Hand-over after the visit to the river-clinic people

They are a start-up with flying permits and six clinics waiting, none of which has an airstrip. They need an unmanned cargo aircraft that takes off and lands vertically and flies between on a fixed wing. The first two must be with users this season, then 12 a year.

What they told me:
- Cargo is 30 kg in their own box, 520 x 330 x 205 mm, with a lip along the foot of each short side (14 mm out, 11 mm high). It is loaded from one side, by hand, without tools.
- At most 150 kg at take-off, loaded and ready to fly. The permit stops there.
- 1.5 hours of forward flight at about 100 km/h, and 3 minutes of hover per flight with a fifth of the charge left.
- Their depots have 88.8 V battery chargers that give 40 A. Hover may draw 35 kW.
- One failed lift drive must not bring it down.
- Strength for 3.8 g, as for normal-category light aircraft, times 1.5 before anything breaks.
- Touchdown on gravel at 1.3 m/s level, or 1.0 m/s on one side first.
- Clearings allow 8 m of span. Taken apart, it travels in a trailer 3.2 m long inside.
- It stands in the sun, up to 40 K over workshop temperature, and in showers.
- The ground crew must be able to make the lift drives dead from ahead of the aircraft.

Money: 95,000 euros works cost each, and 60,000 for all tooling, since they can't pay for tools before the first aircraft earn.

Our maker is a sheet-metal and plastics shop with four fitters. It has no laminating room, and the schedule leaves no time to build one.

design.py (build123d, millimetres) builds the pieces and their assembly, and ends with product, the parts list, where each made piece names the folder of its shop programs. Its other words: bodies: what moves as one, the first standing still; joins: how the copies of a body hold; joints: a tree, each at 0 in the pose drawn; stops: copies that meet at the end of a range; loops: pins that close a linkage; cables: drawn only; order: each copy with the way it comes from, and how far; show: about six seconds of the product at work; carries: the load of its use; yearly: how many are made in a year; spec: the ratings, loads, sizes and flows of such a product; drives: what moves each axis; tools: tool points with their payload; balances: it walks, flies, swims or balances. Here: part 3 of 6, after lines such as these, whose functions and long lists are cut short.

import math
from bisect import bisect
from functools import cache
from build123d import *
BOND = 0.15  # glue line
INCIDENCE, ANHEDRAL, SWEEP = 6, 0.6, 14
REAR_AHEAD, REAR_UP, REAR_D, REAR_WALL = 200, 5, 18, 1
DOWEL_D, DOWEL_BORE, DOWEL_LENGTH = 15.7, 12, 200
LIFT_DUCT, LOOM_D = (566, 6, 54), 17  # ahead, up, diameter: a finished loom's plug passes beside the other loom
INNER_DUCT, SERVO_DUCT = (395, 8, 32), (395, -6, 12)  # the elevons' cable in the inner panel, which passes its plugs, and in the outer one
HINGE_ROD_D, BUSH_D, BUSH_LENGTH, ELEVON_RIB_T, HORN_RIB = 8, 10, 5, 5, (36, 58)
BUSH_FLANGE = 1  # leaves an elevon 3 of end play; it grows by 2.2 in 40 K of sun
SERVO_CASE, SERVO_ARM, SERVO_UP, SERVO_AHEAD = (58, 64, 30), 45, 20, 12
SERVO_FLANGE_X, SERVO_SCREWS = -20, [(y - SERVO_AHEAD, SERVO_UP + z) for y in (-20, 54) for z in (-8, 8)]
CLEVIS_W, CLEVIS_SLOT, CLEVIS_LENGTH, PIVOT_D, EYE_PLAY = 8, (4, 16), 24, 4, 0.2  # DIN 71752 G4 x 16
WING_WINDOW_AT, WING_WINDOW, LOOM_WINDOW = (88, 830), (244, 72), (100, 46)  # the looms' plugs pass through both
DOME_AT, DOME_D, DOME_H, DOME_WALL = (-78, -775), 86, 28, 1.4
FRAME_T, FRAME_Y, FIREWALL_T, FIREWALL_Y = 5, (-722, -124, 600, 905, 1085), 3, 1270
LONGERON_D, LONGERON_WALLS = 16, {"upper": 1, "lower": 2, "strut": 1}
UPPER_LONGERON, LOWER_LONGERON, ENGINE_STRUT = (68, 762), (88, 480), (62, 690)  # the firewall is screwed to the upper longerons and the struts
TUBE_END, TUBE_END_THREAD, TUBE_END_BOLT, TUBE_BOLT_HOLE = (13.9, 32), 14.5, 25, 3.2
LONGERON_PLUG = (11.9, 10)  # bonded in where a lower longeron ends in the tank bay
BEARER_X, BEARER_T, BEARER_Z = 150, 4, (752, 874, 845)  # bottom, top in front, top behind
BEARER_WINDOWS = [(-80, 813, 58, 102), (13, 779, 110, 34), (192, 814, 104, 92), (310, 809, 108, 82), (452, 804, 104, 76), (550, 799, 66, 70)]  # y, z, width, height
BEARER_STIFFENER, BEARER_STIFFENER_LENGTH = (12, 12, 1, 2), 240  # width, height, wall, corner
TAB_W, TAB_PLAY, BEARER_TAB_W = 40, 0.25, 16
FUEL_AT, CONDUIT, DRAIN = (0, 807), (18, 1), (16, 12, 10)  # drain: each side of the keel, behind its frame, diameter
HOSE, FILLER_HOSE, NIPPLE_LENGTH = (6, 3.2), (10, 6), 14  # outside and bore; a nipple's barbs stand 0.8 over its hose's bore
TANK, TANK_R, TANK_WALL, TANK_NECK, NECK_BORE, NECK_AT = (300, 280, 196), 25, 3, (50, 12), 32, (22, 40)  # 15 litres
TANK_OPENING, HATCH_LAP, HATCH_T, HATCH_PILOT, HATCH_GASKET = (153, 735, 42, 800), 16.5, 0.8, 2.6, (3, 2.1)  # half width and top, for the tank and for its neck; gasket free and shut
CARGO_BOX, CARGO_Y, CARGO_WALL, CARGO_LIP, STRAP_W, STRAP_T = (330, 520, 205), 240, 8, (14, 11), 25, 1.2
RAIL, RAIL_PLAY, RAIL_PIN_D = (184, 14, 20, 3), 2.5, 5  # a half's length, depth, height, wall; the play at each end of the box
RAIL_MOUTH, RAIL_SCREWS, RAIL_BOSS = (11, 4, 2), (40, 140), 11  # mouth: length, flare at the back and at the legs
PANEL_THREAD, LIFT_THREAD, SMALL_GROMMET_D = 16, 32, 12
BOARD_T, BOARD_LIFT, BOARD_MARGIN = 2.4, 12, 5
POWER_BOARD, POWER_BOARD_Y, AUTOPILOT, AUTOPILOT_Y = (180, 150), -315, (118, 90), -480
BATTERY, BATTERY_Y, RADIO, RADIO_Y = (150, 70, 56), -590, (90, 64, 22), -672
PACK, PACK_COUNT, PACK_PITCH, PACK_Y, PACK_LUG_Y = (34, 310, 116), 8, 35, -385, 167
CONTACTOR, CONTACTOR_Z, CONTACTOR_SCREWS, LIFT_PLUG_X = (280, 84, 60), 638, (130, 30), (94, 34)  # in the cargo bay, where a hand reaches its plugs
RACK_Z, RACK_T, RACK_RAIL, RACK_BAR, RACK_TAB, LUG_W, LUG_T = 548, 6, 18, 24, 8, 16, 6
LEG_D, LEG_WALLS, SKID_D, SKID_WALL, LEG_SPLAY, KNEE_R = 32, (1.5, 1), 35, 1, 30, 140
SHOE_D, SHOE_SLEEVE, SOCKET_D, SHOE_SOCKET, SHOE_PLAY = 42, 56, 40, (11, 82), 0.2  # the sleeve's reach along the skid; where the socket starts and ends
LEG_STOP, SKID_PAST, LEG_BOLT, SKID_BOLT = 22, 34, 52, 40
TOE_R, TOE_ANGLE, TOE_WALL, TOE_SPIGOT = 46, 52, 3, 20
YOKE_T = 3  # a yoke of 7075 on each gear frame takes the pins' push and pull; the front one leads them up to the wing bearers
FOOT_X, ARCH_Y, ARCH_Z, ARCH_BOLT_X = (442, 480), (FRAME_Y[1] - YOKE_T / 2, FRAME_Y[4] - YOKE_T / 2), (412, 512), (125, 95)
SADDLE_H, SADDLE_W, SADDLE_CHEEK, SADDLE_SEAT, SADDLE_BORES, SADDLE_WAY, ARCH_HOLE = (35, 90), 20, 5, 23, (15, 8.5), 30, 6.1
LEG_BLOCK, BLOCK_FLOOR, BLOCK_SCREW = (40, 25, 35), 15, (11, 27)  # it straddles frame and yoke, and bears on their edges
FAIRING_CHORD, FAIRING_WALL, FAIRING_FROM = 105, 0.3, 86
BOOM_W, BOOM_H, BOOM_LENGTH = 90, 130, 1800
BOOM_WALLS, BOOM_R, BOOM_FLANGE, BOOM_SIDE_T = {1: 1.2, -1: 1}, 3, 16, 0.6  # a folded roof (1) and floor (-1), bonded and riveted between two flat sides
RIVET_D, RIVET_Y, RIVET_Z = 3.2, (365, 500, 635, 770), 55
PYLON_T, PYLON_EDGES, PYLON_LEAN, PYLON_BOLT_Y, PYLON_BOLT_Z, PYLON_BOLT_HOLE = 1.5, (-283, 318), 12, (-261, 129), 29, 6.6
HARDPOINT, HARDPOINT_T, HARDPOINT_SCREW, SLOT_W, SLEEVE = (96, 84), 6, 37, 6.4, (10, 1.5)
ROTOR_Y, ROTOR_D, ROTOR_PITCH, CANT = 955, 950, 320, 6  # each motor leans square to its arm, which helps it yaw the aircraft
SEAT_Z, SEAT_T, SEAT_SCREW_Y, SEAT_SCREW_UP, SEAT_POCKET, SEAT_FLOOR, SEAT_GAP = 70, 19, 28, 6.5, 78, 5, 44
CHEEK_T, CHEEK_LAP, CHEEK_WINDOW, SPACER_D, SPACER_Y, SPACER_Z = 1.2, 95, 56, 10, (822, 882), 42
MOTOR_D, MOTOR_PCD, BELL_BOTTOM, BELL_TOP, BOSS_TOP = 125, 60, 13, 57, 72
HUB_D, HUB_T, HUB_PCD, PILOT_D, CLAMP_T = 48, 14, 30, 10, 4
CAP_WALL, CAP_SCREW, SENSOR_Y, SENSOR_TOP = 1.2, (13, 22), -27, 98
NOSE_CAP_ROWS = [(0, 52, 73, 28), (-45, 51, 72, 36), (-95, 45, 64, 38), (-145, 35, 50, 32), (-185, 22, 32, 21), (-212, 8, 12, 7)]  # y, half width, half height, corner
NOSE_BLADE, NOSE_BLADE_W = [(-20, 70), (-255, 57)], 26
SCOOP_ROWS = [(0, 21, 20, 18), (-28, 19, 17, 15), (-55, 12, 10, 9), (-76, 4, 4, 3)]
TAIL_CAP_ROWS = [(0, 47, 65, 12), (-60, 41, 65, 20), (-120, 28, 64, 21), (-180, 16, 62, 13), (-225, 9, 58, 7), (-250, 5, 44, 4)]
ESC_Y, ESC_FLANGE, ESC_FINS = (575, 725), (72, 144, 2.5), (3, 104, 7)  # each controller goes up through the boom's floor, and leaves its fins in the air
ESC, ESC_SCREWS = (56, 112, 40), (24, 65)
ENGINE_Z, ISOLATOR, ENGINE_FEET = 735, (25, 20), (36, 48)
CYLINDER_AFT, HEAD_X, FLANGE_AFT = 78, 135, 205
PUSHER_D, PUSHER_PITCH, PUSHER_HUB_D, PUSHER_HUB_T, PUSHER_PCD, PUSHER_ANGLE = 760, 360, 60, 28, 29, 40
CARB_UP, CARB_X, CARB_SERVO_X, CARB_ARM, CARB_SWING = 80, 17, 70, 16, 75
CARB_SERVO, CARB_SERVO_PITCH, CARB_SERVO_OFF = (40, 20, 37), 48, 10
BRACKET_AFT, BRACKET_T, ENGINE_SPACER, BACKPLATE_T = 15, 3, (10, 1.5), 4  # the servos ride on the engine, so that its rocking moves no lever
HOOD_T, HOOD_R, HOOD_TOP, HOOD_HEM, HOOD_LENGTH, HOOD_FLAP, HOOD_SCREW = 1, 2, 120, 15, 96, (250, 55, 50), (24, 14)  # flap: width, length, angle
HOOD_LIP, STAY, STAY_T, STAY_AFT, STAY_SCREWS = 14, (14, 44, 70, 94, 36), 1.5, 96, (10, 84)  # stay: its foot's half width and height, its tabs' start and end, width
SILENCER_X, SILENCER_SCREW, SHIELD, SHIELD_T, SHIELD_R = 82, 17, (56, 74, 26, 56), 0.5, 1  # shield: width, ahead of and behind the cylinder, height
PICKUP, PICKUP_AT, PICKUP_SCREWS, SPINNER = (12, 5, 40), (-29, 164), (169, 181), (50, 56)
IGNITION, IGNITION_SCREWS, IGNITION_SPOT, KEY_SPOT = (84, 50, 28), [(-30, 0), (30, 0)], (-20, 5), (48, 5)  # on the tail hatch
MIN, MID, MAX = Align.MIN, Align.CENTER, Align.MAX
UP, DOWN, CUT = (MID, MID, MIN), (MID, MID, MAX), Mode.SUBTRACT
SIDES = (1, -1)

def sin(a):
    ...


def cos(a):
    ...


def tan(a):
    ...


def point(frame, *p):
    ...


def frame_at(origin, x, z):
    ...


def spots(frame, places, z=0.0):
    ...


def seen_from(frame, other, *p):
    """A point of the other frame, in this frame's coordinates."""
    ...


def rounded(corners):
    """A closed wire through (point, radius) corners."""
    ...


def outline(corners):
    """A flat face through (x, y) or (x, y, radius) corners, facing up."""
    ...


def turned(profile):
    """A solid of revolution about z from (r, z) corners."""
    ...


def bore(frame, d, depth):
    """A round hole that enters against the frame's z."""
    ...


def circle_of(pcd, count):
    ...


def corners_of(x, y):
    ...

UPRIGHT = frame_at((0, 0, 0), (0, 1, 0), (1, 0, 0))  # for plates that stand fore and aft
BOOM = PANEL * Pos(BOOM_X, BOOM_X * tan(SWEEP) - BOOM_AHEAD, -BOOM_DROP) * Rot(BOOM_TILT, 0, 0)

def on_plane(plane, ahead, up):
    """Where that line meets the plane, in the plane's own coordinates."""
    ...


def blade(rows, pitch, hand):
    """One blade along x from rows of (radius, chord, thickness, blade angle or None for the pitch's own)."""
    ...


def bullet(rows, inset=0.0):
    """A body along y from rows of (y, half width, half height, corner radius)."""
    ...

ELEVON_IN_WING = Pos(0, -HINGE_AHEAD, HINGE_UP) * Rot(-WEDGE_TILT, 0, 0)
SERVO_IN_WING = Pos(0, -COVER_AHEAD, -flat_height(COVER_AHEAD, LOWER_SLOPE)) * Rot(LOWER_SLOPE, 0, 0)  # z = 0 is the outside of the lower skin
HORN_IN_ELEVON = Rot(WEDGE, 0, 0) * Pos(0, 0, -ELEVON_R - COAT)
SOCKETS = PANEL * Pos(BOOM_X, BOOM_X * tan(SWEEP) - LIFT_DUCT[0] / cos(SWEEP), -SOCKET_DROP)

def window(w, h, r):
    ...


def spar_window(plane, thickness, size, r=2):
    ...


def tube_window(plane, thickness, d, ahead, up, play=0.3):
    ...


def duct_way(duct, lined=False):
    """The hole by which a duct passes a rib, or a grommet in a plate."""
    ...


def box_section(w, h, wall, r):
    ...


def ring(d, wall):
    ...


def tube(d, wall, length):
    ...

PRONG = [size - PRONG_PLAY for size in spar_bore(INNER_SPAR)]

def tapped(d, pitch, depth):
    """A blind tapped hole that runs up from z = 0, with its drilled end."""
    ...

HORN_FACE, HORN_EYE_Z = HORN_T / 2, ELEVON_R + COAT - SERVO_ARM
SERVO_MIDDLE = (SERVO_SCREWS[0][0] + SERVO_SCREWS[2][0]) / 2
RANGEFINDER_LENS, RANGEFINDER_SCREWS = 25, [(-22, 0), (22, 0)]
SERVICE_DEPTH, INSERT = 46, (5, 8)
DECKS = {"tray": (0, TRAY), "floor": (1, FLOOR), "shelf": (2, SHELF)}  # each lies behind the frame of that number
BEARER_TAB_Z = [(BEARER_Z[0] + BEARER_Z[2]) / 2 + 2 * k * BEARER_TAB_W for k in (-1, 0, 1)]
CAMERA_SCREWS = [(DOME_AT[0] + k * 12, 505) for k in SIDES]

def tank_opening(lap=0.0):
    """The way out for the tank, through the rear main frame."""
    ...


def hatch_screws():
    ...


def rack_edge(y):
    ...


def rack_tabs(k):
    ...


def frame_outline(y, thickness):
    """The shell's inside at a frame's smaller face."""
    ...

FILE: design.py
def hatch(thickness, opening):
    with BuildPart() as part:
        with BuildSketch():
            add(tank_opening(HATCH_LAP))
            if opening:
                add(tank_opening(1), mode=CUT)
            with Locations(*hatch_screws()):
                Circle(2, mode=CUT)
        extrude(amount=thickness)
    return part.part


@cache
def make_tank_hatch():
    """Walls the petrol off from the cargo and the batteries. Behind it the tank is unstrapped, and slides out to the cargo door."""
    return hatch(HATCH_T, False)


@cache
def make_hatch_gasket():
    return hatch(HATCH_GASKET[0], True)


def board_holes(size, y):
    return [(x, y + dy) for x, dy in corners_of(size[0] / 2 - BOARD_MARGIN, size[1] / 2 - BOARD_MARGIN)]


def unit_holes(size):
    reach = max(size[:2]) / 2 - 12
    return [(k * reach, 0) if size[0] > size[1] else (0, k * reach) for k in SIDES]


TRAY_WAY_Y, RAIL_BACK = -185, CARGO_BOX[1] / 2 + CARGO_LIP[0] + RAIL_PLAY  # from the box's middle to the inside of a channel
RAIL_PINS = ((CARGO_BOX[0] + RAIL_PIN_D) / 2 + 1.5, RAIL_BACK - RAIL[1] / 2)
RAIL_SCREW_Y = RAIL[3] + 2.5
RAIL_SCREW_AT = [at for x in RAIL_SCREWS for at in corners_of(x, RAIL_BACK + RAIL_SCREW_Y)]


@cache
def make_deck(name):
    first, (width, _, tab) = DECKS[name]
    front, rear = FRAME_Y[first], FRAME_Y[first + 1]
    with BuildPart() as part:
        with BuildSketch(Plane.XY.offset(-FRAME_T / 2)):
            with Locations((0, (front + rear) / 2)):
                Rectangle(width, rear - front - FRAME_T - TAB_PLAY)
                with Locations((-tab, 0), (tab, 0)):
                    Rectangle(TAB_W, rear - front + FRAME_T - TAB_PLAY)
            if name == "tray":
                with Locations(*board_holes(POWER_BOARD, POWER_BOARD_Y), *board_holes(AUTOPILOT, AUTOPILOT_Y)):
                    Circle(3.4 / 2, mode=CUT)
                with Locations(*((x, at + y) for size, at in ((BATTERY, BATTERY_Y), (RADIO, RADIO_Y)) for x, y in unit_holes(size))):
                    Circle(4.5 / 2, mode=CUT)
                with Locations((0, POWER_BOARD_Y), (0, TRAY_WAY_Y)):
                    RectangleRounded(100, 70, 15, mode=CUT)
                with Locations((0, AUTOPILOT_Y), (0, BATTERY_Y)):
                    RectangleRounded(84, 56, 15, mode=CUT)
            if name == "floor":
                with Locations((0, CARGO_Y)):
                    with GridLocations(0, CARGO_BOX[1] / 4, 1, 4):
                        RectangleRounded(2 * LOWER_LONGERON[0] - 30, CARGO_BOX[1] / 4 - 30, 25, mode=CUT)
                    with GridLocations(LOWER_LONGERON[0] + width / 2 - 4, CARGO_BOX[1] / 4, 2, 4):
                        RectangleRounded(width / 2 - LOWER_LONGERON[0] - 34, CARGO_BOX[1] / 4 - 30, 25, mode=CUT)
                    with Locations(*RAIL_SCREW_AT):
                        Circle(4.5 / 2, mode=CUT)
                    with Locations(*corners_of(*RAIL_PINS)):
                        Circle(RAIL_PIN_D / 2 + 1.5, mode=CUT)
            if name == "shelf":
                with Locations((0, (front + rear) / 2)):
                    RectangleRounded(220, 140, 20, mode=CUT)
        extrude(amount=FRAME_T)
    return part.part


@cache
def make_cargo_rail():
    """x runs out from the floor's middle and y away from the box; it is the same turned over."""
    (length, depth, height, wall), (mouth, flare, lead) = RAIL, RAIL_MOUTH
    knee, gap = length - mouth, height / 2 - wall
    with BuildPart() as part:
        with BuildSketch():
            add(outline([(0.1, -depth), (length - flare, -depth), (length, flare - depth), (length, flare + wall), (knee, wall), (0.1, wall)]))
            with Locations(*((x, RAIL_SCREW_Y) for x in RAIL_SCREWS)):
                Circle(RAIL_BOSS / 2 - 0.2)
                Circle(4.2 / 2, mode=CUT)
        extrude(amount=height / 2, both=True)
        for x, back, half in ((0, 1, gap + 1), (3, 0, gap), (knee, 0, gap), (length, flare, gap + lead)):
            with BuildSketch(Plane.YZ.offset(x)):
                add(outline([(-2 * depth, -half), (back, -half), (back, half), (-2 * depth, half)]))
        loft(ruled=True, mode=CUT)
        with Locations((RAIL_PINS[0], RAIL_PINS[1] - RAIL_BACK)):
            Cylinder(RAIL_PIN_D / 2 + 0.15, 2 * height, mode=CUT)
    return part.part


PACK_SPOTS = [((k - (PACK_COUNT - 1) / 2) * PACK_PITCH, PACK_Y) for k in range(PACK_COUNT)]
PACK_SCREWS = tuple((0, k * PACK_LUG_Y) for k in SIDES)
RACK_HOLES = [(x + u, y + v) for x, y in PACK_SPOTS for u, v in PACK_SCREWS]


@cache
def make_battery_rack():
    """A ladder whose rails stiffen the shells beside the belly opening; the packs screw up into its rungs."""
    front, rear = FRAME_Y[0] + (FRAME_T + TAB_PLAY) / 2, FRAME_Y[1] - (FRAME_T + TAB_PLAY) / 2
    rungs = [PACK_Y + k * PACK_LUG_Y for k in SIDES]
    with BuildPart() as part:
        with BuildSketch() as ladder:
            for i in SIDES:
                add(outline([(i * (rack_edge(y) - inset), y) for y, inset in ((front, 0), (rear, 0), (rear, RACK_RAIL), (front, RACK_RAIL))]))
            for y in rungs:
                with Locations((0, y)):
                    Rectangle(2 * rack_edge(y) - RACK_RAIL, RACK_BAR)
            fillet([v for v in ladder.vertices() if front + 1 < v.Y < rear - 1], 4)
            with Locations(*((x, FRAME_Y[k] + 2 * SIDES[k]) for k in (0, 1) for x in rack_tabs(k))):
                Rectangle(RACK_TAB, FRAME_T + 4)
            with Locations(*RACK_HOLES):
                Circle(2.5, mode=CUT)
        extrude(amount=RACK_T)
    return part.part


BEARER = Pos(BEARER_X, 0, 0) * UPRIGHT
BEARER_WAY = Pos(*on_plane(BEARER, LIFT_DUCT[0], 0)) * Rot(0, 0, -INCIDENCE)


@cache
def make_wing_bearer():
    """Hangs the pod from the joiner and the dowel."""
    front, rear = FRAME_Y[1] + (FRAME_T + TAB_PLAY) / 2, FRAME_Y[2] - (FRAME_T + TAB_PLAY) / 2
    low, high, behind = BEARER_Z
    with BuildPart() as part:
        with BuildSketch(Plane.XY.offset(-BEARER_T / 2)):
            add(outline([(front, low, 2), (rear, low, 2), (rear, behind, 2), (170, high + 6, 60), (front, high, 2)]))
            with Locations(*(((front + rear - YOKE_T) / 2, z) for z in BEARER_TAB_Z)):
                Rectangle(rear - front + 2 * FRAME_T + YOKE_T, BEARER_TAB_W)
            add([spar_window(BEARER, BEARER_T, PRONG, 0.5), tube_window(BEARER, BEARER_T, DOWEL_D, REAR_AHEAD, REAR_UP)], mode=CUT)
            with Locations(BEARER_WAY):
                SlotOverall(*LOOM_WINDOW, mode=CUT)
            for y, z, w, h in BEARER_WINDOWS:
                with Locations((y, z)):
                    RectangleRounded(w, h, 16, mode=CUT)
        extrude(amount=BEARER_T)
    return part.part


@cache
def make_bearer_stiffener():
    with BuildPart() as part:
        with BuildSketch():
            add(box_section(*BEARER_STIFFENER))
        extrude(amount=BEARER_STIFFENER_LENGTH)
    return part.part


LONGERON_SPANS = {"upper": (FRAME_Y[0] - 8, FIREWALL_Y), "lower": (FRAME_Y[1] - FRAME_T / 2 + BOND, FRAME_Y[2] + 8), "strut": (FRAME_Y[3] - 6, FIREWALL_Y)}
FIREWALL_TUBES = [(i * x, z) for x, z in (UPPER_LONGERON, ENGINE_STRUT) for i in SIDES]
CONDUIT_SPAN = (FRAME_Y[3] - 8, FIREWALL_Y + FIREWALL_T + 4)


@cache
def make_longeron(name):
    front, rear = LONGERON_SPANS[name]
    with BuildPart() as part:
        add(tube(LONGERON_D, LONGERON_WALLS[name], rear - front))
        if rear == FIREWALL_Y:
            with Locations((0, 0, TUBE_END_BOLT)):
                Cylinder(TUBE_BOLT_HOLE / 2, 2 * LONGERON_D, rotation=(90, 0, 0), mode=CUT)
    return part.part


@cache
def make_tube_end():
    r, length = TUBE_END[0] / 2, TUBE_END[1]
    with BuildPart() as part:
        add(turned([(0, 0), (r - 0.5, 0), (r, 0.5), (r, length - 0.5), (r - 0.5, length), (0, length)]))
        add(tapped(6, 1, TUBE_END_THREAD), mode=CUT)
        with Locations((0, 0, TUBE_END_BOLT)):
            Cylinder(TUBE_BOLT_HOLE / 2, 2 * LONGERON_D, rotation=(90, 0, 0), mode=CUT)
    return part.part


@cache
def make_longeron_plug():
    r, length = LONGERON_PLUG[0] / 2, LONGERON_PLUG[1]
    return turned([(0, -2), (LONGERON_D / 2, -2), (LONGERON_D / 2, 0), (r, 0), (r, length - 1), (r - 1, length), (0, length)])


@cache
def make_fuel_conduit():
    """Takes the feed hose from the tank bay to the engine, and keeps a leak from the ignition. A grommet holds the hose at the front; behind it the hose follows the rocking engine freely."""
    return tube(*CONDUIT, CONDUIT_SPAN[1] - CONDUIT_SPAN[0])


# The engine's leads part at two connectors; the spark plugs' caps pass the split grommets' holes
ENGINE_PLUG_HOLE, SPARK_LEAD_HOLE, SPARK_GROMMET_D = (68, 722), (68, 790), 22
ENGINE_PLUG_HOLES, SPARK_LEAD_HOLES = ([(i * x, z) for i in SIDES] for x, z in (ENGINE_PLUG_HOLE, SPARK_LEAD_HOLE))


@cache
def make_firewall():
    with BuildPart() as part:
        with BuildSketch(Plane.XY.offset(-FIREWALL_T / 2)):
            add(frame_outline(FIREWALL_Y + FIREWALL_T / 2, FIREWALL_T))
            for places, d in (([(x, ENGINE_Z + z) for x, z in corners_of(*ENGINE_FEET)] + FIREWALL_TUBES, 6.6), ([FUEL_AT], CONDUIT[0] + 0.3),
                              (ENGINE_PLUG_HOLES, PANEL_THREAD + 0.3), (SPARK_LEAD_HOLES, SPARK_GROMMET_D)):
                with Locations(*places):
                    Circle(d / 2, mode=CUT)
        extrude(amount=FIREWALL_T)
    return part.part


CARB_SERVO_HOLES = [(CARB_SERVO_X - CARB_SERVO_OFF + j * CARB_SERVO_PITCH / 2, CARB_UP) for j in SIDES]


@cache
def make_servo_bracket():
    """Reaches round the generator to two of the engine's feet; a carburettor servo drops into its slot."""
    (x, y), middle, top = ENGINE_FEET, CARB_SERVO_X - CARB_SERVO_OFF, CARB_UP + 8
    with BuildPart() as part:
        with BuildSketch(Plane.XY.offset(-BRACKET_T / 2)):
            add(outline([(x - 7, top, 2), (x - 7, y - 7, 6), (49, 18, 10), (49, -18, 10), (x - 7, 7 - y, 6), (x - 7, -y - 7, 6), (x + 8, -y - 7, 6), (61, -20, 10), (61, 35, 10), (middle + 31, 62, 6), (middle + 31, top, 2)]))
            with Locations((middle, CARB_UP)):
                Rectangle(CARB_SERVO[0] + 0.6, CARB_SERVO[1] + 0.6, mode=CUT)
            for places, d in (([(x, k * y) for k in SIDES], 6.6), (CARB_SERVO_HOLES, 3)):
                with Locations(*places):
                    Circle(d / 2, mode=CUT)
        extrude(amount=BRACKET_T)
    return part.part


@cache
def make_engine_spacer():
    return tube(*ENGINE_SPACER, BRACKET_AFT - BACKPLATE_T)


def tank_form(inset=0.0):
    with BuildPart() as part:
        with Locations((0, 0, inset)):
            Box(*(size - 2 * inset for size in TANK), align=UP)
        fillet(part.edges(), TANK_R - inset)
        with Locations((*NECK_AT, TANK[2] - 10)):
            Cone(TANK_NECK[0] / 2 + 2 - inset, TANK_NECK[0] / 2 - inset, TANK_NECK[1] + 10 - inset, align=UP)
        neck = [e for e in part.edges().filter_by(GeomType.CIRCLE) if e.is_closed]
        fillet(min(neck, key=lambda e: e.center().Z), 3 + inset)
        fillet(max([e for e in part.edges().filter_by(GeomType.CIRCLE) if e.is_closed], key=lambda e: e.center().Z), 6 - inset)
    return part.part


@cache
def make_tank():
    with BuildPart() as part:
        add(tank_form())
        add(tank_form(TANK_WALL), mode=CUT)
        with Locations((*NECK_AT, TANK[2])):
            Cylinder(NECK_BORE / 2, 30, align=UP, mode=CUT)
    return part.part


STAY_TOP_SCREWS = [Pos(i * STAY_SCREWS[1], HOOD_TOP, STAY_AFT) * Rot(-90, 0, 0) for i in SIDES]
STAY_FOOT_SCREWS = [Pos(0, STAY[1], STAY_AFT + k * STAY_SCREWS[0]) * Rot(-90, 0, 0) for k in SIDES]


@cache
def make_hood():
    """Turns the air that passes the tail down through the cylinders' fins."""
    x, top = HEAD_X, HOOD_TOP
    width, length, angle = HOOD_FLAP
    front, rear = (CYLINDER_AFT - k * HOOD_LENGTH / 2 for k in SIDES)
    lip = front - 6
    with BuildPart() as part:
        with BuildSketch(Plane.XY.offset(front)):
            add(outline([(x + HOOD_T, HOOD_HEM), (x + HOOD_T, top + HOOD_T, HOOD_R + HOOD_T), (-x - HOOD_T, top + HOOD_T, HOOD_R + HOOD_T), (-x - HOOD_T, HOOD_HEM),
                         (-x, HOOD_HEM), (-x, top, HOOD_R), (x, top, HOOD_R), (x, HOOD_HEM)]))
        extrude(amount=HOOD_LENGTH)
        with BuildSketch(Plane.YZ.offset(-width / 2)):
            knee, run, out = Vector(top, rear + 6), Vector(-sin(angle), cos(angle)) * length, Vector(cos(angle), sin(angle)) * HOOD_T
            add(outline([(top, rear), (knee.X, knee.Y, HOOD_R), tuple(knee + run)[:2], tuple(knee + run + out)[:2], (top + HOOD_T, knee.Y + HOOD_T * tan(angle / 2), HOOD_R + HOOD_T), (top + HOOD_T, rear)]))
            add(outline([(top, front), (top, lip, HOOD_R), (top - HOOD_LIP, lip), (top - HOOD_LIP, lip - HOOD_T), (top + HOOD_T, lip - HOOD_T, HOOD_R + HOOD_T), (top + HOOD_T, front)]))
        extrude(amount=width)
        with Locations(*((0, HOOD_SCREW[0], CYLINDER_AFT + k * HOOD_SCREW[1]) for k in SIDES)):
            Cylinder(4.5 / 2, 300, rotation=(0, 90, 0), mode=CUT)
        with Locations(*STAY_TOP_SCREWS):
            Cylinder(4.5 / 2, 10, mode=CUT)
    return part.part


STAY_ANGLE = math.degrees(math.atan2(HOOD_TOP - STAY_T - STAY[1], STAY[2] - STAY[0]))


@cache
def make_hood_stay():
    """A vee from the crankcase to the hood's top. With it and the lip, the hood's first mode lies at 150 Hz, over the engine's 108."""
    (foot, low, start, end, width), slip = STAY, STAY_T * tan(STAY_ANGLE / 2)
    under = [(foot, low, HOOD_R + STAY_T), (start, HOOD_TOP - STAY_T, HOOD_R), (end, HOOD_TOP - STAY_T, 0)]
    half = under + [(end, HOOD_TOP, 0), (start - slip, HOOD_TOP, HOOD_R + STAY_T), (foot - slip, low + STAY_T, HOOD_R)]
    with BuildPart() as part:
        with BuildSketch(Plane.XY.offset(STAY_AFT - width / 2)):
            add(outline(half + [(-x, y, r) for x, y, r in half[::-1]]))
        extrude(amount=width)
        for places, d in ((STAY_TOP_SCREWS, CLINCH_NUTS[4][0]), (STAY_FOOT_SCREWS, 4.5)):
            with Locations(*places):
                Cylinder(d / 2, 10, mode=CUT)
    return part.part


@cache
def make_heat_shield():
    """Stands between a silencer and the pod's tail, with air on both sides."""
    (width, ahead, behind, height), t = SHIELD, SHIELD_T
    with BuildPart() as part:
        with BuildSketch(Plane.XZ.offset(-width / 2)):
            add(outline([(behind, 0), (behind, t), (t - ahead, t, SHIELD_R), (t - ahead, height), (-ahead, height), (-ahead, 0, SHIELD_R + t)]))
        extrude(amount=width)
        with Locations(*((k * SILENCER_SCREW, 0) for k in SIDES)):
            Cylinder(5.5 / 2, 4, mode=CUT)
    return part.part


PUSHER_PLATE = (50, 5)


def clamp_plate(d, thickness, pcd, count, hole):
    with BuildPart() as part:
        Cylinder(d / 2, thickness, align=UP)
        chamfer(part.edges().group_by(Axis.Z)[-1], 0.8)
        Cylinder(PILOT_D / 2 + 0.1, 20, mode=CUT)
        with Locations(*circle_of(pcd, count)):
            Cylinder(hole / 2, 20, mode=CUT)
    return part.part


@cache
def make_pusher_plate():
    return clamp_plate(*PUSHER_PLATE, PUSHER_PCD, 6, 5.5)


@cache
def make_board(size):
    with BuildPart() as part:
        with BuildSketch():
            Rectangle(*size)
            with Locations(*board_holes(size, 0)):
                Circle(1.6, mode=CUT)
        extrude(amount=BOARD_T)
    return part.part


# ---------------------------------------------------------------- skid gear

FEET = [Vector(x, y, SHOE_D / 2) for x, y in zip(FOOT_X, ARCH_Y)]
LEG_WAY, SKID_WAY = Vector(-sin(LEG_SPLAY), 0, cos(LEG_SPLAY)), (FEET[1] - FEET[0]).normalized()
SKID_ACROSS = SKID_WAY.cross(LEG_WAY).normalized()
SHOE_LEAN = LEG_WAY.get_angle(SKID_WAY) - 90
SHOES = [frame_at(foot, SKID_ACROSS * k, SKID_ACROSS.cross(SKID_WAY)) for foot, k in zip(FEET, SIDES)]  # the toe points to -y
LEGS = [frame_at(foot, (cos(LEG_SPLAY), 0, sin(LEG_SPLAY)), LEG_WAY) for foot in FEET]
KNEE_ANGLE = 90 - LEG_SPLAY
KNEE_RUN = KNEE_R * tan(KNEE_ANGLE / 2)
LEG_TOP = [(z - SHOE_D / 2) / cos(LEG_SPLAY) - KNEE_RUN for z in ARCH_Z]  # from the skid's axis to the bend
CROWN = [x - (z - SHOE_D / 2) * tan(LEG_SPLAY) - KNEE_RUN for x, z in zip(FOOT_X, ARCH_Z)]  # half the straight top
SKID_LENGTH = (FEET[1] - FEET[0]).length + 2 * SKID_PAST
SKID_HOLES = (SKID_PAST + SKID_BOLT, SKID_LENGTH - SKID_PAST - SKID_BOLT)


def arch_point(k, along):
    return point(LEGS[k], 0, 0, along) - Vector(0, ARCH_Y[k], 0)


def arch_holes(k):
    """(centre, direction, diameter) of the holes right through an arch."""
    p = arch_point(k, LEG_BOLT)
    return [hole for i in SIDES for hole in ((Vector(i * ARCH_BOLT_X[k], 0, ARCH_Z[k]), Vector(0, 1, 0), ARCH_HOLE), (Vector(i * p.X, 0, p.Z), Vector(i * SKID_ACROSS.X, SKID_ACROSS.Y, SKID_ACROSS.Z), 5.5))]


@cache
def make_arch(k):
    foot, knee = arch_point(k, LEG_STOP), arch_point(k, LEG_TOP[k])
    with BuildPart() as part:
        with BuildLine() as path:
            Line((-CROWN[k], 0, ARCH_Z[k]), (CROWN[k], 0, ARCH_Z[k]))
            for i in SIDES:
                TangentArc((i * CROWN[k], 0, ARCH_Z[k]), (i * knee.X, 0, knee.Z), tangent=(i, 0, 0))
                Line((i * knee.X, 0, knee.Z), (i * foot.X, 0, foot.Z))
        with BuildSketch(Plane(foot, z_dir=LEG_WAY)):
            add(ring(LEG_D, LEG_WALLS[k]))
        sweep(path=path.wire())
        for at, along, d in arch_holes(k):
            with Locations(Plane(at, z_dir=along)):
                Cylinder(d / 2, 50, mode=CUT)
    return part.part


@cache
def make_skid():
    with BuildPart() as part:
        add(tube(SKID_D, SKID_WALL, SKID_LENGTH))
        with Locations(*((0, 0, z) for z in SKID_HOLES)):
            Cylinder(5.5 / 2, 50, rotation=(0, 90, 0), mode=CUT)
    return part.part


@cache
def make_shoe_sleeve():
    """z runs along the skid, from the leg's axis towards the skid's middle."""
    with BuildPart() as part:
        add(bored_tube(SHOE_D, SKID_D, -SKID_PAST, SHOE_SLEEVE))
        with Locations((0, 0, SKID_BOLT)):
            Cylinder(5.5 / 2, 60, rotation=(0, 90, 0), mode=CUT)
    return part.part


def bored_tube(outside, takes, start, end):
    """Bored to take a tube, which is led in at the far end."""
    r = (takes + SHOE_PLAY) / 2
    return turned([(r, start), (outside / 2, start), (outside / 2, end), (r + 1, end), (r, end - 1)])


COPE = Rot(-SHOE_LEAN, 0, 0) * Rot(-90, 0, 0)  # the sleeve's axis, seen from the socket


@cache
def make_shoe_socket():
    """Takes a leg; its coped end is welded to the sleeve all round."""
    with BuildPart() as part:
        add(bored_tube(SOCKET_D, LEG_D, *SHOE_SOCKET))
        with Locations(COPE):
            Cylinder(SHOE_D / 2, 2 * SOCKET_D, mode=CUT)
        with Locations((0, 0, LEG_BOLT)):
            Cylinder(5.5 / 2, 60, rotation=(0, 90, 0), mode=CUT)
    return part.part


@cache
def make_toe():
    """The skid's turned-up end, bonded in by its spigot; y = 0 is the end of the skid."""
    r, spigot = SHOE_D / 2 - 0.5, SKID_D / 2 - SKID_WALL - BOND
    with BuildPart() as part:
        for less, mode in ((0, Mode.ADD), (TOE_WALL, CUT)):
            with BuildSketch(Plane.XZ.offset(2 * less / 3)):
                Circle(r - less)
            revolve(axis=Axis((0, -2 * less / 3, TOE_R), (-1, 0, 0)), revolution_arc=TOE_ANGLE, mode=mode)
            with Locations((0, -TOE_R * sin(TOE_ANGLE), TOE_R * (1 - cos(TOE_ANGLE)))):
                Sphere(r + 0.5 - less, mode=mode)
        with Locations(Rot(-90, 0, 0)):
            add(turned([(0, 0), (spigot, 0), (spigot, TOE_SPIGOT - 1), (spigot - 1, TOE_SPIGOT), (0, TOE_SPIGOT)]))
            with Locations((0, 0, -4)):
                Cylinder(spigot - 2, 2 * TOE_SPIGOT, align=UP, mode=CUT)
    return part.part


FAIRING_R = LEG_D / 2 + 0.1
FAIRING_TAIL = FAIRING_CHORD - FAIRING_R
FAIRING_HALF = math.degrees(math.asin(FAIRING_R / FAIRING_TAIL))
FAIRING_FLAT = FAIRING_TAIL * cos(FAIRING_HALF) - 1  # each flat stops short of the other


def fairing_length(k):
    return round(LEG_TOP[k] - FAIRING_FROM - 1)


@cache
def make_leg_fairing(k):
    with BuildPart() as part:
        with BuildSketch():
            with BuildLine():
                ends = []
                for r in (FAIRING_R, FAIRING_R + FAIRING_WALL):
                    x, y = r * cos(FAIRING_HALF), r * sin(FAIRING_HALF)
                    ends.append((x - FAIRING_FLAT * sin(FAIRING_HALF), y + FAIRING_FLAT * cos(FAIRING_HALF)))
                    ThreePointArc((x, y), (0, -r), (-x, y))
                    for i in SIDES:
                        Line((i * x, y), (i * ends[-1][0], ends[-1][1]))
                for i in SIDES:
                    Line(*((i * x, y) for x, y in ends))
            make_face()
        extrude(amount=fairing_length(k))
    return part.part


KNEE_ROWS = [(0, 0.8, FAIRING_TAIL), (12, 0.9, 82), (24, 1.1, 70), (36, 1.5, 54), (48, 2.5, 40)]  # angle round the bend, beside the tube, tail


@cache
def make_knee_fairing():
    """Runs a leg's fairing out round the bend."""
    bend = Pos(-KNEE_R, 0, 0)

    def wedge(rows, less, shorter):
        return Solid.make_loft([bend * Rot(0, -a, 0) * rounded([((KNEE_R + x, y, 0), 0) for x, y in ((less - LEG_D / 2 - side, 7), (LEG_D / 2 + side - less, 7), (1, tail - shorter), (-1, tail - shorter))])
                                for a, side, tail in rows])

    with BuildPart() as part:
        add(wedge(KNEE_ROWS, 0, 0))
        add(wedge([(-1, *KNEE_ROWS[0][1:]), *KNEE_ROWS[1:-1]], 4, 8), mode=CUT)
        with Locations(bend * Rot(90, 0, 0)):
            Torus(KNEE_R, LEG_D / 2 + BOND, mode=CUT)
    return part.part

SADDLE_IN, SADDLE_OUT = LEG_D / 2 + 0.2, LEG_D / 2 + 0.2 + SADDLE_CHEEK


def saddle_outline(k):
    """A fork round the arch, with its neck up through the shell."""
    half = [(SADDLE_IN, SADDLE_IN + 2, SADDLE_IN - 0.1), (SADDLE_IN, -9, 1), (SADDLE_OUT, -9, 2), (SADDLE_OUT, 13, 10), (SADDLE_W / 2, 22, 6), (SADDLE_W / 2, SADDLE_H[k], 0.5)]
    return outline(half + [(-y, z, r) for y, z, r in half[::-1]])


@cache
def make_saddle(k):
    with BuildPart() as part:
        with BuildSketch(Plane.YZ):
            add(saddle_outline(k))
        extrude(amount=SADDLE_W / 2, both=True)
        Cylinder(ARCH_HOLE / 2, 3 * SADDLE_OUT, rotation=(90, 0, 0), mode=CUT)
        for d, depth in zip(SADDLE_BORES, (SADDLE_SEAT, SADDLE_H[k])):
            Cylinder(d / 2, depth, align=UP, mode=CUT)
    return part.part


BLOCK_SLOT, BLOCK_THREAD = FRAME_T + YOKE_T + 0.2, BLOCK_FLOOR


@cache
def make_leg_block():
    with BuildPart() as part:
        Box(*LEG_BLOCK, align=UP)
        with Locations((0, 0, BLOCK_FLOOR)):
            Box(LEG_BLOCK[0], BLOCK_SLOT, LEG_BLOCK[2], align=UP, mode=CUT)
        Cylinder(8 / 2, BLOCK_THREAD, align=UP, mode=CUT)
        with Locations(*(Pos(k * BLOCK_SCREW[0], 0, BLOCK_SCREW[1]) * Rot(-90, 0, 0) for k in SIDES)):
            Cylinder(5.5 / 2, LEG_BLOCK[1], align=UP, mode=CUT)
            Cylinder(5 / 2, LEG_BLOCK[1], align=DOWN, mode=CUT)
    return part.part


# ---------------------------------------------------------------- booms

ENDS = {1: Pos(0, -ROTOR_Y, 0), -1: Pos(0, ROTOR_Y, 0) * Rot(0, 0, 180)}  # front and rear; y points to the boom's middle
LEVELS = {1: Location(), -1: Rot(0, 180, 0)}  # upper and lower
MOTOR_FACE = Pos(0, 0, SEAT_T) * Rot(0, 0, 45) * Rot(0, CANT, 0)
SEAT_HOLE, SEAT_THREAD = 46, 10.5
CAP_AT = Pos(0, -BOOM_W / 2 - 1, 0)
CHEEK_SPACERS = [(ROTOR_Y - y, k * SPACER_Z) for y in SPACER_Y for k in SIDES]
CHEEK_SEATS = [(y, k * (SEAT_Z - SEAT_T + SEAT_SCREW_UP)) for k in SIDES for y in (-SEAT_SCREW_Y, SEAT_SCREW_Y)]
CHEEK_CAP = [(CAP_AT.position.Y + CAP_SCREW[0], k * CAP_SCREW[1]) for k in SIDES]
PYLON_BOLTS = [(y, k * PYLON_BOLT_Z) for y in PYLON_BOLT_Y for k in SIDES]


ESCS = [Pos(0, -end * y, -BOOM_H / 2) * Rot(180, 0, 0) for end in SIDES for y in ESC_Y]  # z points down; the inner one drives the upper motor
UNIT_SCREWS = [at for frame in ESCS for at in spots(frame, corners_of(*ESC_SCREWS))]
LIFT_PLUG_TOP, CHARGING_TAIL = 56, 4
ROOF_WAY = Pos(0, round(seen_from(BOOM, SOCKETS, 0, 0, -LIFT_PLUG_TOP).Y), BOOM_H / 2) * Rot(0, 0, 90)
CLINCH_NUTS = {4: (5.4, 7.9), 5: (6.4, 8.7)}  # shank, body


RIVETS = [(end * y, k * RIVET_Z) for end in SIDES for y in RIVET_Y for k in SIDES]
CHANNEL_W, RIVET_HOLE = BOOM_W - 2 * (BOOM_SIDE_T + BOND), RIVET_D + 0.1


def boom_windows(level):
    """What is cut out of the roof (1) or the floor (-1)."""
    if level > 0:
        return [ROOF_WAY * window(*LOOM_WINDOW, LOOM_WINDOW[1] / 2 - 0.01)]
    return [at * window(ESC[0] + 2, ESC[1] + 2, 6) for at in ESCS]


@cache
def make_boom_channel(level):
    """The boom's roof (1) or floor (-1)."""
    x, z, wall = CHANNEL_W / 2, BOOM_H / 2, BOOM_WALLS[level]
    half = [(x, z, BOOM_R + wall), (x, z - BOOM_FLANGE, 0), (x - wall, z - BOOM_FLANGE, 0), (x - wall, z - wall, BOOM_R)]
    with BuildPart() as part:
        with BuildSketch(Plane.XZ.offset(-BOOM_LENGTH / 2)):
            add(outline([(i * u, level * v, r) for i in SIDES for u, v, r in half[::i]]))
        extrude(amount=BOOM_LENGTH)
        with Locations(*spots(UPRIGHT, RIVETS)):
            Cylinder(RIVET_HOLE / 2, BOOM_W, mode=CUT)
        for face in boom_windows(level):
            extrude(face, 4, both=True, mode=CUT)
        if level < 0:
            with Locations(*UNIT_SCREWS):
                Cylinder(CLINCH_NUTS[4][0] / 2, 8, mode=CUT)
    return part.part


@cache
def make_boom_side():
    with BuildPart() as part:
        with BuildSketch():
            Rectangle(BOOM_LENGTH, BOOM_H - 2 * BOOM_R)
            for places, d in ((RIVETS, RIVET_HOLE), (PYLON_BOLTS, PYLON_BOLT_HOLE), ([(end * y, k * SPACER_Z) for end in SIDES for y in SPACER_Y for k in SIDES], 5.5)):
                with Locations(*places):
                    Circle(d / 2, mode=CUT)
        extrude(amount=BOOM_SIDE_T / 2, both=True)
    return part.part


SPACER_LENGTH, SPACER_THREAD, SPACER_EDGE = BOOM_W - 2 * BOOM_SIDE_T, 12, 0.3  # sleeves and spacers stand between the sides


@cache
def make_pylon_sleeve():
    return tube(*SLEEVE, SPACER_LENGTH)


@cache
def make_boom_spacer():
    r = SPACER_D / 2
    with BuildPart() as part:
        Cylinder(r, SPACER_LENGTH, align=UP)
        chamfer(part.edges().filter_by(GeomType.CIRCLE), SPACER_EDGE)
        with Locations(Location(), Pos(0, 0, SPACER_LENGTH) * Rot(180, 0, 0)):
            add(tapped(5, 0.8, SPACER_THREAD), mode=CUT)
    return part.part


@cache
def make_cheek():
    front, rear, half = CAP_AT.position.Y + 0.5, ROTOR_Y - BOOM_LENGTH / 2 + CHEEK_LAP, BOOM_H / 2
    with BuildPart() as part:
        with BuildSketch():
            add(outline([(front, -half, 4), (50, -half, 20), (rear, -half + 8, 10), (rear, half - 8, 10), (50, half, 20), (front, half, 4)]))
            Circle(CHEEK_WINDOW / 2, mode=CUT)
            with Locations(*CHEEK_SPACERS, *CHEEK_SEATS):
                Circle(5.5 / 2, mode=CUT)
            with Locations(*CHEEK_CAP):
                Circle(2, mode=CUT)
        extrude(amount=CHEEK_T)
    return part.part


SEAT_SIDE_HOLES = [Rot(0, 0, a) * Pos(BOOM_W / 2, k * SEAT_SCREW_Y, SEAT_SCREW_UP) * Rot(0, -90, 0) for a in range(0, 360, 90) for k in SIDES]


@cache
def make_motor_seat():
    """A wedge that slopes along its diagonal, so that one piece serves all eight motors."""
    with BuildPart() as part:
        with BuildSketch():
            RectangleRounded(BOOM_W, BOOM_W, 8)
        extrude(amount=2 * SEAT_T)
        split(bisect_by=Plane(MOTOR_FACE), keep=Keep.BOTTOM)
        with Locations(MOTOR_FACE):
            Cylinder(SEAT_HOLE / 2, 60, mode=CUT)
            with Locations((0, 0, -SEAT_FLOOR)):
                Cylinder(SEAT_POCKET / 2, 30, align=DOWN, mode=CUT)
                with PolarLocations(0, 2, 45, 180):
                    Box(2 * BOOM_W, SEAT_GAP, 30, align=DOWN, mode=CUT)  # leaves four posts for the cheeks' screws
            with Locations(*circle_of(MOTOR_PCD, 4)):
                Cylinder(6.6 / 2, 30, mode=CUT)
        with Locations(*SEAT_SIDE_HOLES):
            add(tapped(5, 0.8, SEAT_THREAD), mode=CUT)
    return part.part


@cache
def make_rotor_plate():
    return clamp_plate(HUB_D - 3, CLAMP_T, HUB_PCD, 4, 4.5)


def cap_fittings(shell, room):
    """Adds the four tongues that screw to the cheeks and the two posts for the parking sensors."""
    with BuildPart() as part:
        add(shell)
        with Locations(*(LEVELS[k] * Pos(0, SENSOR_Y, 58) for k in SIDES)):
            Cylinder(7, SENSOR_TOP - 58, align=UP)
        for solid in room:
            add(solid, mode=CUT)
        wall = shell.bounding_box().max.X if len(room) == 1 else NOSE_CAP_ROWS[0][1]
        with Locations(*(LEVELS[k] * Pos(BOOM_W / 2 - 0.05, 0, j * (CAP_SCREW[1] + 4)) for k in SIDES for j in SIDES)):
            with Locations((0, -10, 0)):
                Box(9, 30, 20, align=(MAX, MIN, MID))
            with Locations((-4, -10, 0)):
                Box(wall - BOOM_W / 2 + 3, 9.5, 12, align=(MIN, MIN, MID))
        with Locations(*((0, CAP_SCREW[0], k * CAP_SCREW[1]) for k in SIDES)):
            Cylinder(1.4, 100, rotation=(0, 90, 0), mode=CUT)
        with Locations((0, SENSOR_Y, 0)):
            Cylinder(4.1, 300, mode=CUT)
    return part.part


def hollow(rows):
    """The rows of the room in a cap: open at the back, two walls short of the tip."""
    return [(1, *rows[0][1:]), *rows[1:-1], (rows[-1][0] + 2 * CAP_WALL, *rows[-1][1:])]


def nose_blade(inset=0.0):
    (y0, h0), (y1, h1) = NOSE_BLADE
    with BuildPart() as part:
        with BuildSketch(Plane.YZ.offset(inset - NOSE_BLADE_W / 2)):
            add(outline([(y0, inset - h0, 14 - inset), (y0, h0 - inset, 14 - inset), (y1 + inset, h1 - inset, 24 - inset), (y1 + inset, inset - h1, 24 - inset)]))
        extrude(amount=NOSE_BLADE_W - 2 * inset)
        fillet([e for face in part.faces().filter_by(Plane.YZ) for e in face.edges()], 11 - inset)
    return part.part


@cache
def make_nose_cap():
    scoops = [Pos(k * (NOSE_CAP_ROWS[0][1] - 5), 0, 0) for k in SIDES]
    with BuildPart() as shell:
        add(bullet(NOSE_CAP_ROWS))
        add(nose_blade())
        add([at * bullet(SCOOP_ROWS) for at in scoops])
    return cap_fittings(shell.part, [bullet(hollow(NOSE_CAP_ROWS), CAP_WALL), nose_blade(CAP_WALL), *(at * bullet(hollow(SCOOP_ROWS), CAP_WALL) for at in scoops)])


@cache
def make_tail_cap():
    return cap_fittings(bullet(TAIL_CAP_ROWS), [bullet(hollow(TAIL_CAP_ROWS), CAP_WALL)])


# ---------------------------------------------------------------- standard parts

PITCH = {3: 0.5, 4: 0.7, 5: 0.8, 6: 1, 8: 1.25, LIFT_THREAD: 1.5}
CAP_HEADS = {4: (7, 3), 5: (8.5, 4), 6: (10, 5), 8: (13, 6)}  # ISO 4762: head, key
BUTTON_HEADS = {3: (5.7, 2), 4: (7.6, 2.5), 5: (9.5, 3), 6: (10.5, 4), 8: (14, 5)}  # ISO 7380
LOCK_NUTS = {3: (5.5, 4), 4: (7, 5), 5: (8, 6.2), 6: (10, 7), 8: (13, 9.2)}  # ISO 10511: across flats, height
WASHER_T, FLIP = 1.6, Rot(180, 0, 0)


def screw(d, length, head, key):
    """head: its (r, z) corners from the bearing face up."""
    with BuildPart() as part:
        add(turned([(0, -length), (0.39 * d, -length), (d / 2, 0.11 * d - length), (d / 2, 0), *head, (0, head[-1][1])]))
        with BuildSketch(Plane.XY.offset(head[-1][1])):
            RegularPolygon(key / 2, 6, major_radius=False)
        extrude(amount=-0.55 * head[-1][1], mode=CUT)
    return part.part


@cache
def make_cap_screw(d, length):
    head, key = CAP_HEADS[d]
    return screw(d, length, [(head / 2, 0), (head / 2, 0.9 * d), (0.45 * head, d)], key)


@cache
def make_button_screw(d, length):
    head, key = BUTTON_HEADS[d]
    return screw(d, length, [(head / 2, 0), (head / 2, 0.08 * d), (0.44 * head, 0.42 * d, 0.5 * d), (0.64 * key, 0.55 * d)], key)


@cache
def make_tapping_screw(length):
    with BuildPart() as part:
        add(turned([(0, -length), (0.35, -length), (1.75, 2.8 - length), (1.75, 0), (3.3, 0), (3.3, 2.9, 1.4), (0, 2.9)]))
        with BuildSketch(Plane.XY.offset(2.9)):
            Rectangle(3.4, 0.8)
            Rectangle(0.8, 3.4)
        extrude(amount=-1.5, mode=CUT)
    return part.part


@cache
def make_shoulder_screw(shoulder, thread):
    r = PIVOT_D / 2
    with BuildPart() as part:
        add(turned([(0, -shoulder - thread), (1.5, -shoulder - thread), (1.5, -shoulder), (r, -shoulder), (r, 0), (3.5, 0), (3.5, 3), (0, 3)]))
        with BuildSketch(Plane.XY.offset(3)):
            RegularPolygon(1, 6, major_radius=False)
        extrude(amount=-1.6, mode=CUT)
    return part.part


def nut(d, flats, hexagon, height):
    with BuildPart() as part:
        with BuildSketch():
            RegularPolygon(flats / 2, 6, major_radius=False)
        extrude(amount=hexagon)
        Cylinder(0.47 * flats, height, align=UP)
        Cylinder(d / 2, height, align=UP, mode=CUT)
    return part.part


@cache
def make_lock_nut(d):
    flats, height = LOCK_NUTS[d]
    return nut(d, flats, 0.75 * height, height)


@cache
def make_thin_nut(d, flats):
    return nut(d, flats, d / 2, d / 2)


@cache
def make_washer():
    return tube(12, 2.8, WASHER_T)


@cache
def make_clinch_nut(d):
    shank, body = CLINCH_NUTS[d]
    return turned([(d / 2, -0.9), (shank / 2, -0.9), (shank / 2, 0), (body / 2, 0), (body / 2, 2), (d / 2, 2)])


@cache
def make_rivet():
    """Drawn as set."""
    r, grip = RIVET_D / 2, BOOM_SIDE_T + BOND + BOOM_WALLS[1]
    return turned([(0.8, -grip - 2.5), (r, -grip - 2.5), (r + 0.5, -grip - 1), (r + 0.5, -grip), (r, -grip), (r, 0), (2 * r, 0), (2 * r, 0.3), (r, 1), (0.8, 1)])


@cache
def make_insert():
    return turned([(2, -INSERT[1]), (INSERT[0] / 2, -INSERT[1]), (INSERT[0] / 2, 0), (2, 0)])


@cache
def make_bush():
    inside = HINGE_ROD_D / 2 + 0.05
    return turned([(inside, -BUSH_LENGTH), (BUSH_D / 2, -BUSH_LENGTH), (BUSH_D / 2, 0), (7.5, 0), (7.5, BUSH_FLANGE), (inside, BUSH_FLANGE)])


@cache
def make_grommet(hole, way_through, wall, lip=0.9):
    r, inside = hole / 2, way_through / 2
    return turned([(inside, -wall - 2), (r, -wall - 2), (r + lip, -wall), (r, -wall), (r, 0), (r + 2, 0), (r + 2, 2), (inside, 2)])


@cache
def make_fin_plug():
    r = SERVO_DUCT[2] / 2
    return turned([(0, -8), (r - 0.5, -8), (r + 0.2, -6), (r + 0.2, 0), (r + 2, 0), (r + 1, 1), (0, 1)])


@cache
def make_duct_grommet(duct):
    return make_grommet(duct_way(duct, True)[2], duct_way(duct)[2], PYLON_T)


@cache
def make_oval_grommet(wall):
    """For the openings that the looms' plugs pass."""
    with BuildPart() as part:
        for z, height, grow in ((-wall - 2, 2, 1.8), (-wall, wall, 0), (0, 2, 5)):
            with BuildSketch(Plane.XY.offset(z)):
                SlotOverall(*(size + grow for size in LOOM_WINDOW))
                SlotOverall(*(size - 5 for size in LOOM_WINDOW), mode=CUT)
            extrude(amount=height)
    return part.part


# ---------------------------------------------------------------- bought units, all with their insides


def taps(frames, d, depth):
    return [(at, d, depth) for at in frames]


def under(places, z=0.0):
    return spots(Pos(0, 0, z) * FLIP, [(x, -y) for x, y in places])


SERVO_AXIS = Pos(0, -SERVO_AHEAD, SERVO_UP) * UPRIGHT  # z along the output shaft, y up
ARM_T, ROD_THREAD, CARB_ARM_Z, LINK_T = 3, CLEVIS_LENGTH - CLEVIS_SLOT[1], -1, 2
EXHAUST_FACE, SILENCER = -46, (50, 50, 130)
CAMERA_FOOT, CAMERA_LENS_Z, RANGEFINDER_BODY = 10, 466, (56, 30, 22)
HOOD_SCREWS = [Pos(i * HEAD_X, HOOD_SCREW[0], CYLINDER_AFT + k * HOOD_SCREW[1]) * Rot(0, 90 * i, 0) for i in SIDES for k in SIDES]
EXHAUST_SCREWS = [Pos(i * SILENCER_X, EXHAUST_FACE, CYLINDER_AFT + k * SILENCER_SCREW) * Rot(90, 0, 0) for i in SIDES for k in SIDES]
PICKUP_TAPS = [Pos(0, PICKUP_AT[0], z) * Rot(90, 0, 0) for z in PICKUP_SCREWS]
HEAD_SENSOR = Pos(HEAD_X - 8, -38, CYLINDER_AFT) * Rot(90, 0, 0)
LIFT_SHANK, PUSHER_PILOT = 12, FLANGE_AFT + PUSHER_HUB_T + PUSHER_PLATE[1] - 1
LIFT_SOCKETS = [Pos(i * x, CONTACTOR[1] / 2, -CONTACTOR[2] / 2) * Rot(-90, 0, 0) for i in SIDES for x in LIFT_PLUG_X]

# The tapped holes of each unit
TAPS = {
    "Motor stator": taps(under(circle_of(MOTOR_PCD, 4)), 6, 10),
    "Motor bell": taps(spots(Location(), circle_of(HUB_PCD, 4), BOSS_TOP), 4, 14),
    "Lift contactor": taps(spots(Location(), corners_of(*CONTACTOR_SCREWS)), 5, 8) + taps(LIFT_SOCKETS, LIFT_THREAD, LIFT_SHANK + 2),
    "Lock ring": taps([Pos(0, 0, 5)], LIFT_THREAD, 5),
    "Backup battery": taps(spots(Location(), unit_holes(BATTERY)), 4, 8),
    "Radio": taps(spots(Location(), unit_holes(RADIO)), 4, 8),
    "Ignition unit": taps(spots(Location(), IGNITION_SCREWS), 4, 8),
    "Camera": taps(spots(Location(), [(x - DOME_AT[0], 0) for x, _ in CAMERA_SCREWS]), 4, 8),
    "Rangefinder": taps(spots(Location(), RANGEFINDER_SCREWS), 4, 8),
    "Carburettor servo arm": taps([Pos(0, CARB_ARM, CARB_ARM_Z)], 3, ARM_T),
    "Carburettor lever": taps([Pos(0, CARB_ARM, CARB_ARM_Z)], 3, ARM_T),
    "Clevis": taps([Pos(CLEVIS_LENGTH, 0, 0) * Rot(0, 90, 0)], 4, ROD_THREAD),
    "Engine": taps([*HOOD_SCREWS, *STAY_FOOT_SCREWS, HEAD_SENSOR], 4, 9) + taps(EXHAUST_SCREWS, 5, 12) + taps(PICKUP_TAPS, 3, 7),
    "Crankshaft": taps(spots(Location(), circle_of(PUSHER_PCD, 6), FLANGE_AFT) + [Pos(0, 0, PUSHER_PILOT)], 5, 14),
    "Isolator": taps([Pos(0, 0, ISOLATOR[1])], 6, 10),
    "Board post": taps([Location()], 3, BOARD_LIFT),
    "Board damper": taps([Location(), Pos(0, 0, -BOARD_LIFT) * FLIP], 3, 5),
}


def nipple(hose):
    """Two barbs for a hose of (outside, bore); the hose is wired on behind them"""
    r, bore_r, step = hose[1] / 2, hose[1] / 2 - 0.5, NIPPLE_LENGTH / 4
    barbs = [corner for z in (2 * step, 3 * step) for corner in ((r, z), (r + 0.4, z))]
    return turned([(bore_r, 0), (r, 0), *barbs, (r - 0.1, NIPPLE_LENGTH), (bore_r, NIPPLE_LENGTH)])


def holes_of(name):
    return [bore(*tap) for tap in TAPS[name]]


MOTOR_SHAFT_D, BELL_WALL, BELL_LID, BELL_GROOVES = 15, 5, 7, (20, 44)


@cache
def make_motor_stator():
    with BuildPart() as part:
        add(turned([(0, 0), (42, 0), (42, 11), (18, 11), (18, 26), (34, 26), (34, 18), (44, 18), (44, 44), (34, 44), (34, 32), (18, 32),
                    (18, BELL_TOP - BELL_LID - 0.2), (MOTOR_SHAFT_D / 2 + 0.03, BELL_TOP - BELL_LID - 0.2), (MOTOR_SHAFT_D / 2 + 0.03, 3), (0, 3)]))
        with BuildSketch(Plane.XY.offset(18)):
            with PolarLocations(49.5, 24):
                Rectangle(14, 8)  # wound teeth
        extrude(amount=26)
        add(holes_of("Motor stator"), mode=CUT)
    return part.part


@cache
def make_motor_bell():
    r, lid, pilot = MOTOR_D / 2, BELL_TOP - BELL_LID, BOSS_TOP + HUB_T + CLAMP_T - 1
    with BuildPart() as part:
        add(turned([(0, 4), (MOTOR_SHAFT_D / 2, 4), (MOTOR_SHAFT_D / 2, lid), (r - BELL_WALL, lid), (r - BELL_WALL, BELL_BOTTOM), (r, BELL_BOTTOM),
                    *((r - cut, z + dz) for z in BELL_GROOVES for cut, dz in ((0, -1.5), (1.2, -1), (1.2, 1), (0, 1.5))), (r, lid + 2), (r - 8, BELL_TOP),
                    (22, BELL_TOP), (22, BOSS_TOP), (PILOT_D / 2, BOSS_TOP), (PILOT_D / 2, pilot - 0.8), (PILOT_D / 2 - 0.8, pilot), (0, pilot)]))
        with BuildSketch(Plane.XY.offset(lid)):
            with PolarLocations(40, 6):
                add(outline([(-12, -8, 3), (11, -18, 4), (11, 18, 4), (-12, 8, 3)]))  # cooling windows
        extrude(amount=BELL_LID, mode=CUT)
        add(holes_of("Motor bell"), mode=CUT)
    return part.part


ROTOR_BLADE = [(14, 30, 10, 0), (42, 34, 10, 10), (100, 62, 8, None), (170, 74, 6.5, None), (260, 66, 5, None), (360, 50, 3.6, None), (440, 31, 2.4, None), (ROTOR_D / 2, 10, 1.4, None)]
PUSHER_BLADE = [(16, 38, 22, 0), (52, 38, 21, 22), (105, 50, 15, None), (190, 60, 10, None), (280, 52, 7, None), (350, 36, 4.4, None), (PUSHER_D / 2, 16, 2.4, None)]


def propeller(rows, pitch, hand, hub, holes, hole_d):
    with BuildPart() as part:
        Cylinder(hub[0] / 2, hub[1])
        with PolarLocations(0, 2):
            add(blade(rows, pitch, hand))
        add([bore(Pos(x, y, hub[1]), d, 2 * hub[1]) for (x, y), d in [((0, 0), PILOT_D + 0.05), *((at, hole_d) for at in holes)]], mode=CUT)
    return part.part


@cache
def make_rotor(hand):
    return propeller(ROTOR_BLADE, ROTOR_PITCH, hand, (HUB_D, HUB_T), circle_of(HUB_PCD, 4), 4.5)


@cache
def make_pusher():
    return propeller(PUSHER_BLADE, PUSHER_PITCH, 1, (PUSHER_HUB_D, PUSHER_HUB_T), circle_of(PUSHER_PCD, 6), 5.5)


@cache
def make_case(name, size, r):
    """A cased unit that hangs under z = 0 by its tapped holes."""
    with BuildPart() as part:
        Box(*size, align=DOWN)
        fillet(part.edges().filter_by(Axis.Y), r)
        add(holes_of(name), mode=CUT)
    return part.part


@cache
def make_hung_case(size, screws):
    """A cased unit that hangs under z = 0 by two lugs."""
    with BuildPart() as part:
        Box(*size, align=DOWN)
        fillet(part.edges().filter_by(Axis.Z), 3)
        with BuildSketch():
            SlotCenterPoint((Vector(screws[0]) + Vector(screws[1])) / 2, screws[0], LUG_W)
            with Locations(*screws):
                Circle(5.5 / 2, mode=CUT)
        extrude(amount=-LUG_T)
    return part.part


@cache
def make_motor_controller():
    with BuildPart() as part:
        with BuildSketch():
            RectangleRounded(*ESC[:2], 4)
        extrude(amount=-ESC[2])
        with BuildSketch():
            RectangleRounded(*ESC_FLANGE[:2], 6)
            with Locations(*corners_of(*ESC_SCREWS)):
                Circle(4.5 / 2, mode=CUT)
        extrude(amount=ESC_FLANGE[2])
        with Locations((0, 0, ESC_FLANGE[2])):
            with GridLocations(8, 0, 8, 1):
                Box(*ESC_FINS, align=UP)
    return part.part


SENSOR = (8, 30)


@cache
def make_parking_sensor():
    return turned([(0, -SENSOR[1]), (SENSOR[0] / 2, -SENSOR[1]), (SENSOR[0] / 2, -0.5), (SENSOR[0] / 2 - 0.5, 0), (0, 0)])


SERVO_FACE, SERVO_FLANGE_T = -8, 3


@cache
def make_servo():
    length, width, height = SERVO_CASE
    with BuildPart() as part:
        with BuildSketch(Plane.YZ.offset(SERVO_FACE)):
            with Locations((SERVO_MIDDLE, SERVO_UP)):
                RectangleRounded(width, height, 3)
        extrude(amount=-length)
        with BuildSketch(Plane.YZ.offset(SERVO_FLANGE_X)):
            with Locations((SERVO_MIDDLE, SERVO_UP)):
                RectangleRounded(width + 20, height - 2, 3)
            with Locations(*SERVO_SCREWS):
                Circle(2, mode=CUT)
        extrude(amount=SERVO_FLANGE_T)
        add(bore(SERVO_AXIS * Pos(0, 0, SERVO_FACE), 8.06, 16), mode=CUT)
    return part.part


def lever(eyes, top, reach, hub, shaft, depth):
    """An output shaft with its arm, whose face lies at z = top."""
    with BuildPart() as part:
        with BuildSketch(Plane.XY.offset(top)):
            add(outline([(hub, -math.copysign(hub, reach), hub - 1), (5, reach + math.copysign(5, reach), 4.4), (-5, reach + math.copysign(5, reach), 4.4), (-hub, -math.copysign(hub, reach), hub - 1)]))
        extrude(amount=-ARM_T)
        with Locations((0, 0, top - ARM_T / 2)):
            Cylinder(shaft / 2, abs(depth), align=UP if depth > 0 else DOWN)
        add(eyes, mode=CUT)
    return part.part


@cache
def make_servo_arm():
    return lever([bore(Pos(0, -SERVO_ARM, ARM_T), PIVOT_D + 0.06, 2 * ARM_T)], ARM_T / 2, -SERVO_ARM, 8, 8, -18)


@cache
def make_clevis():
    slot, depth = CLEVIS_SLOT
    with BuildPart() as part:
        with Locations((-5, 0, 0)):
            Box(depth + 7, CLEVIS_W, CLEVIS_W, align=(MIN, MID, MID))
        chamfer(part.edges().filter_by(Axis.Z).group_by(Axis.X)[0], 2)
        add(bore(Pos(CLEVIS_LENGTH, 0, 0) * Rot(0, 90, 0), CLEVIS_W - 0.2, ROD_THREAD))
        with Locations((depth, 0, 0)):
            Box(2 * depth, 2 * CLEVIS_W, slot, align=(MAX, MID, MID), mode=CUT)
        add([*holes_of("Clevis"), bore(Pos(0, 0, CLEVIS_W), PIVOT_D + 0.06, 2 * CLEVIS_W)], mode=CUT)
    return part.part


ARM_EYE = point(SERVO_IN_WING * SERVO_AXIS, 0, -SERVO_ARM, 0)
HORN_EYE = point(ELEVON_IN_WING * HORN_IN_ELEVON, 0, 0, HORN_EYE_Z)
LINK_LENGTH = (HORN_EYE - ARM_EYE).length
PUSHROD_LENGTH = round(LINK_LENGTH - 2 * CLEVIS_SLOT[1] - 3)


@cache
def make_pushrod():
    return turned([(0, 0), (2, 0), (2, -PUSHROD_LENGTH), (0, -PUSHROD_LENGTH)])


CARB_SERVO_FLANGE, CARB_FACE = 2, 8
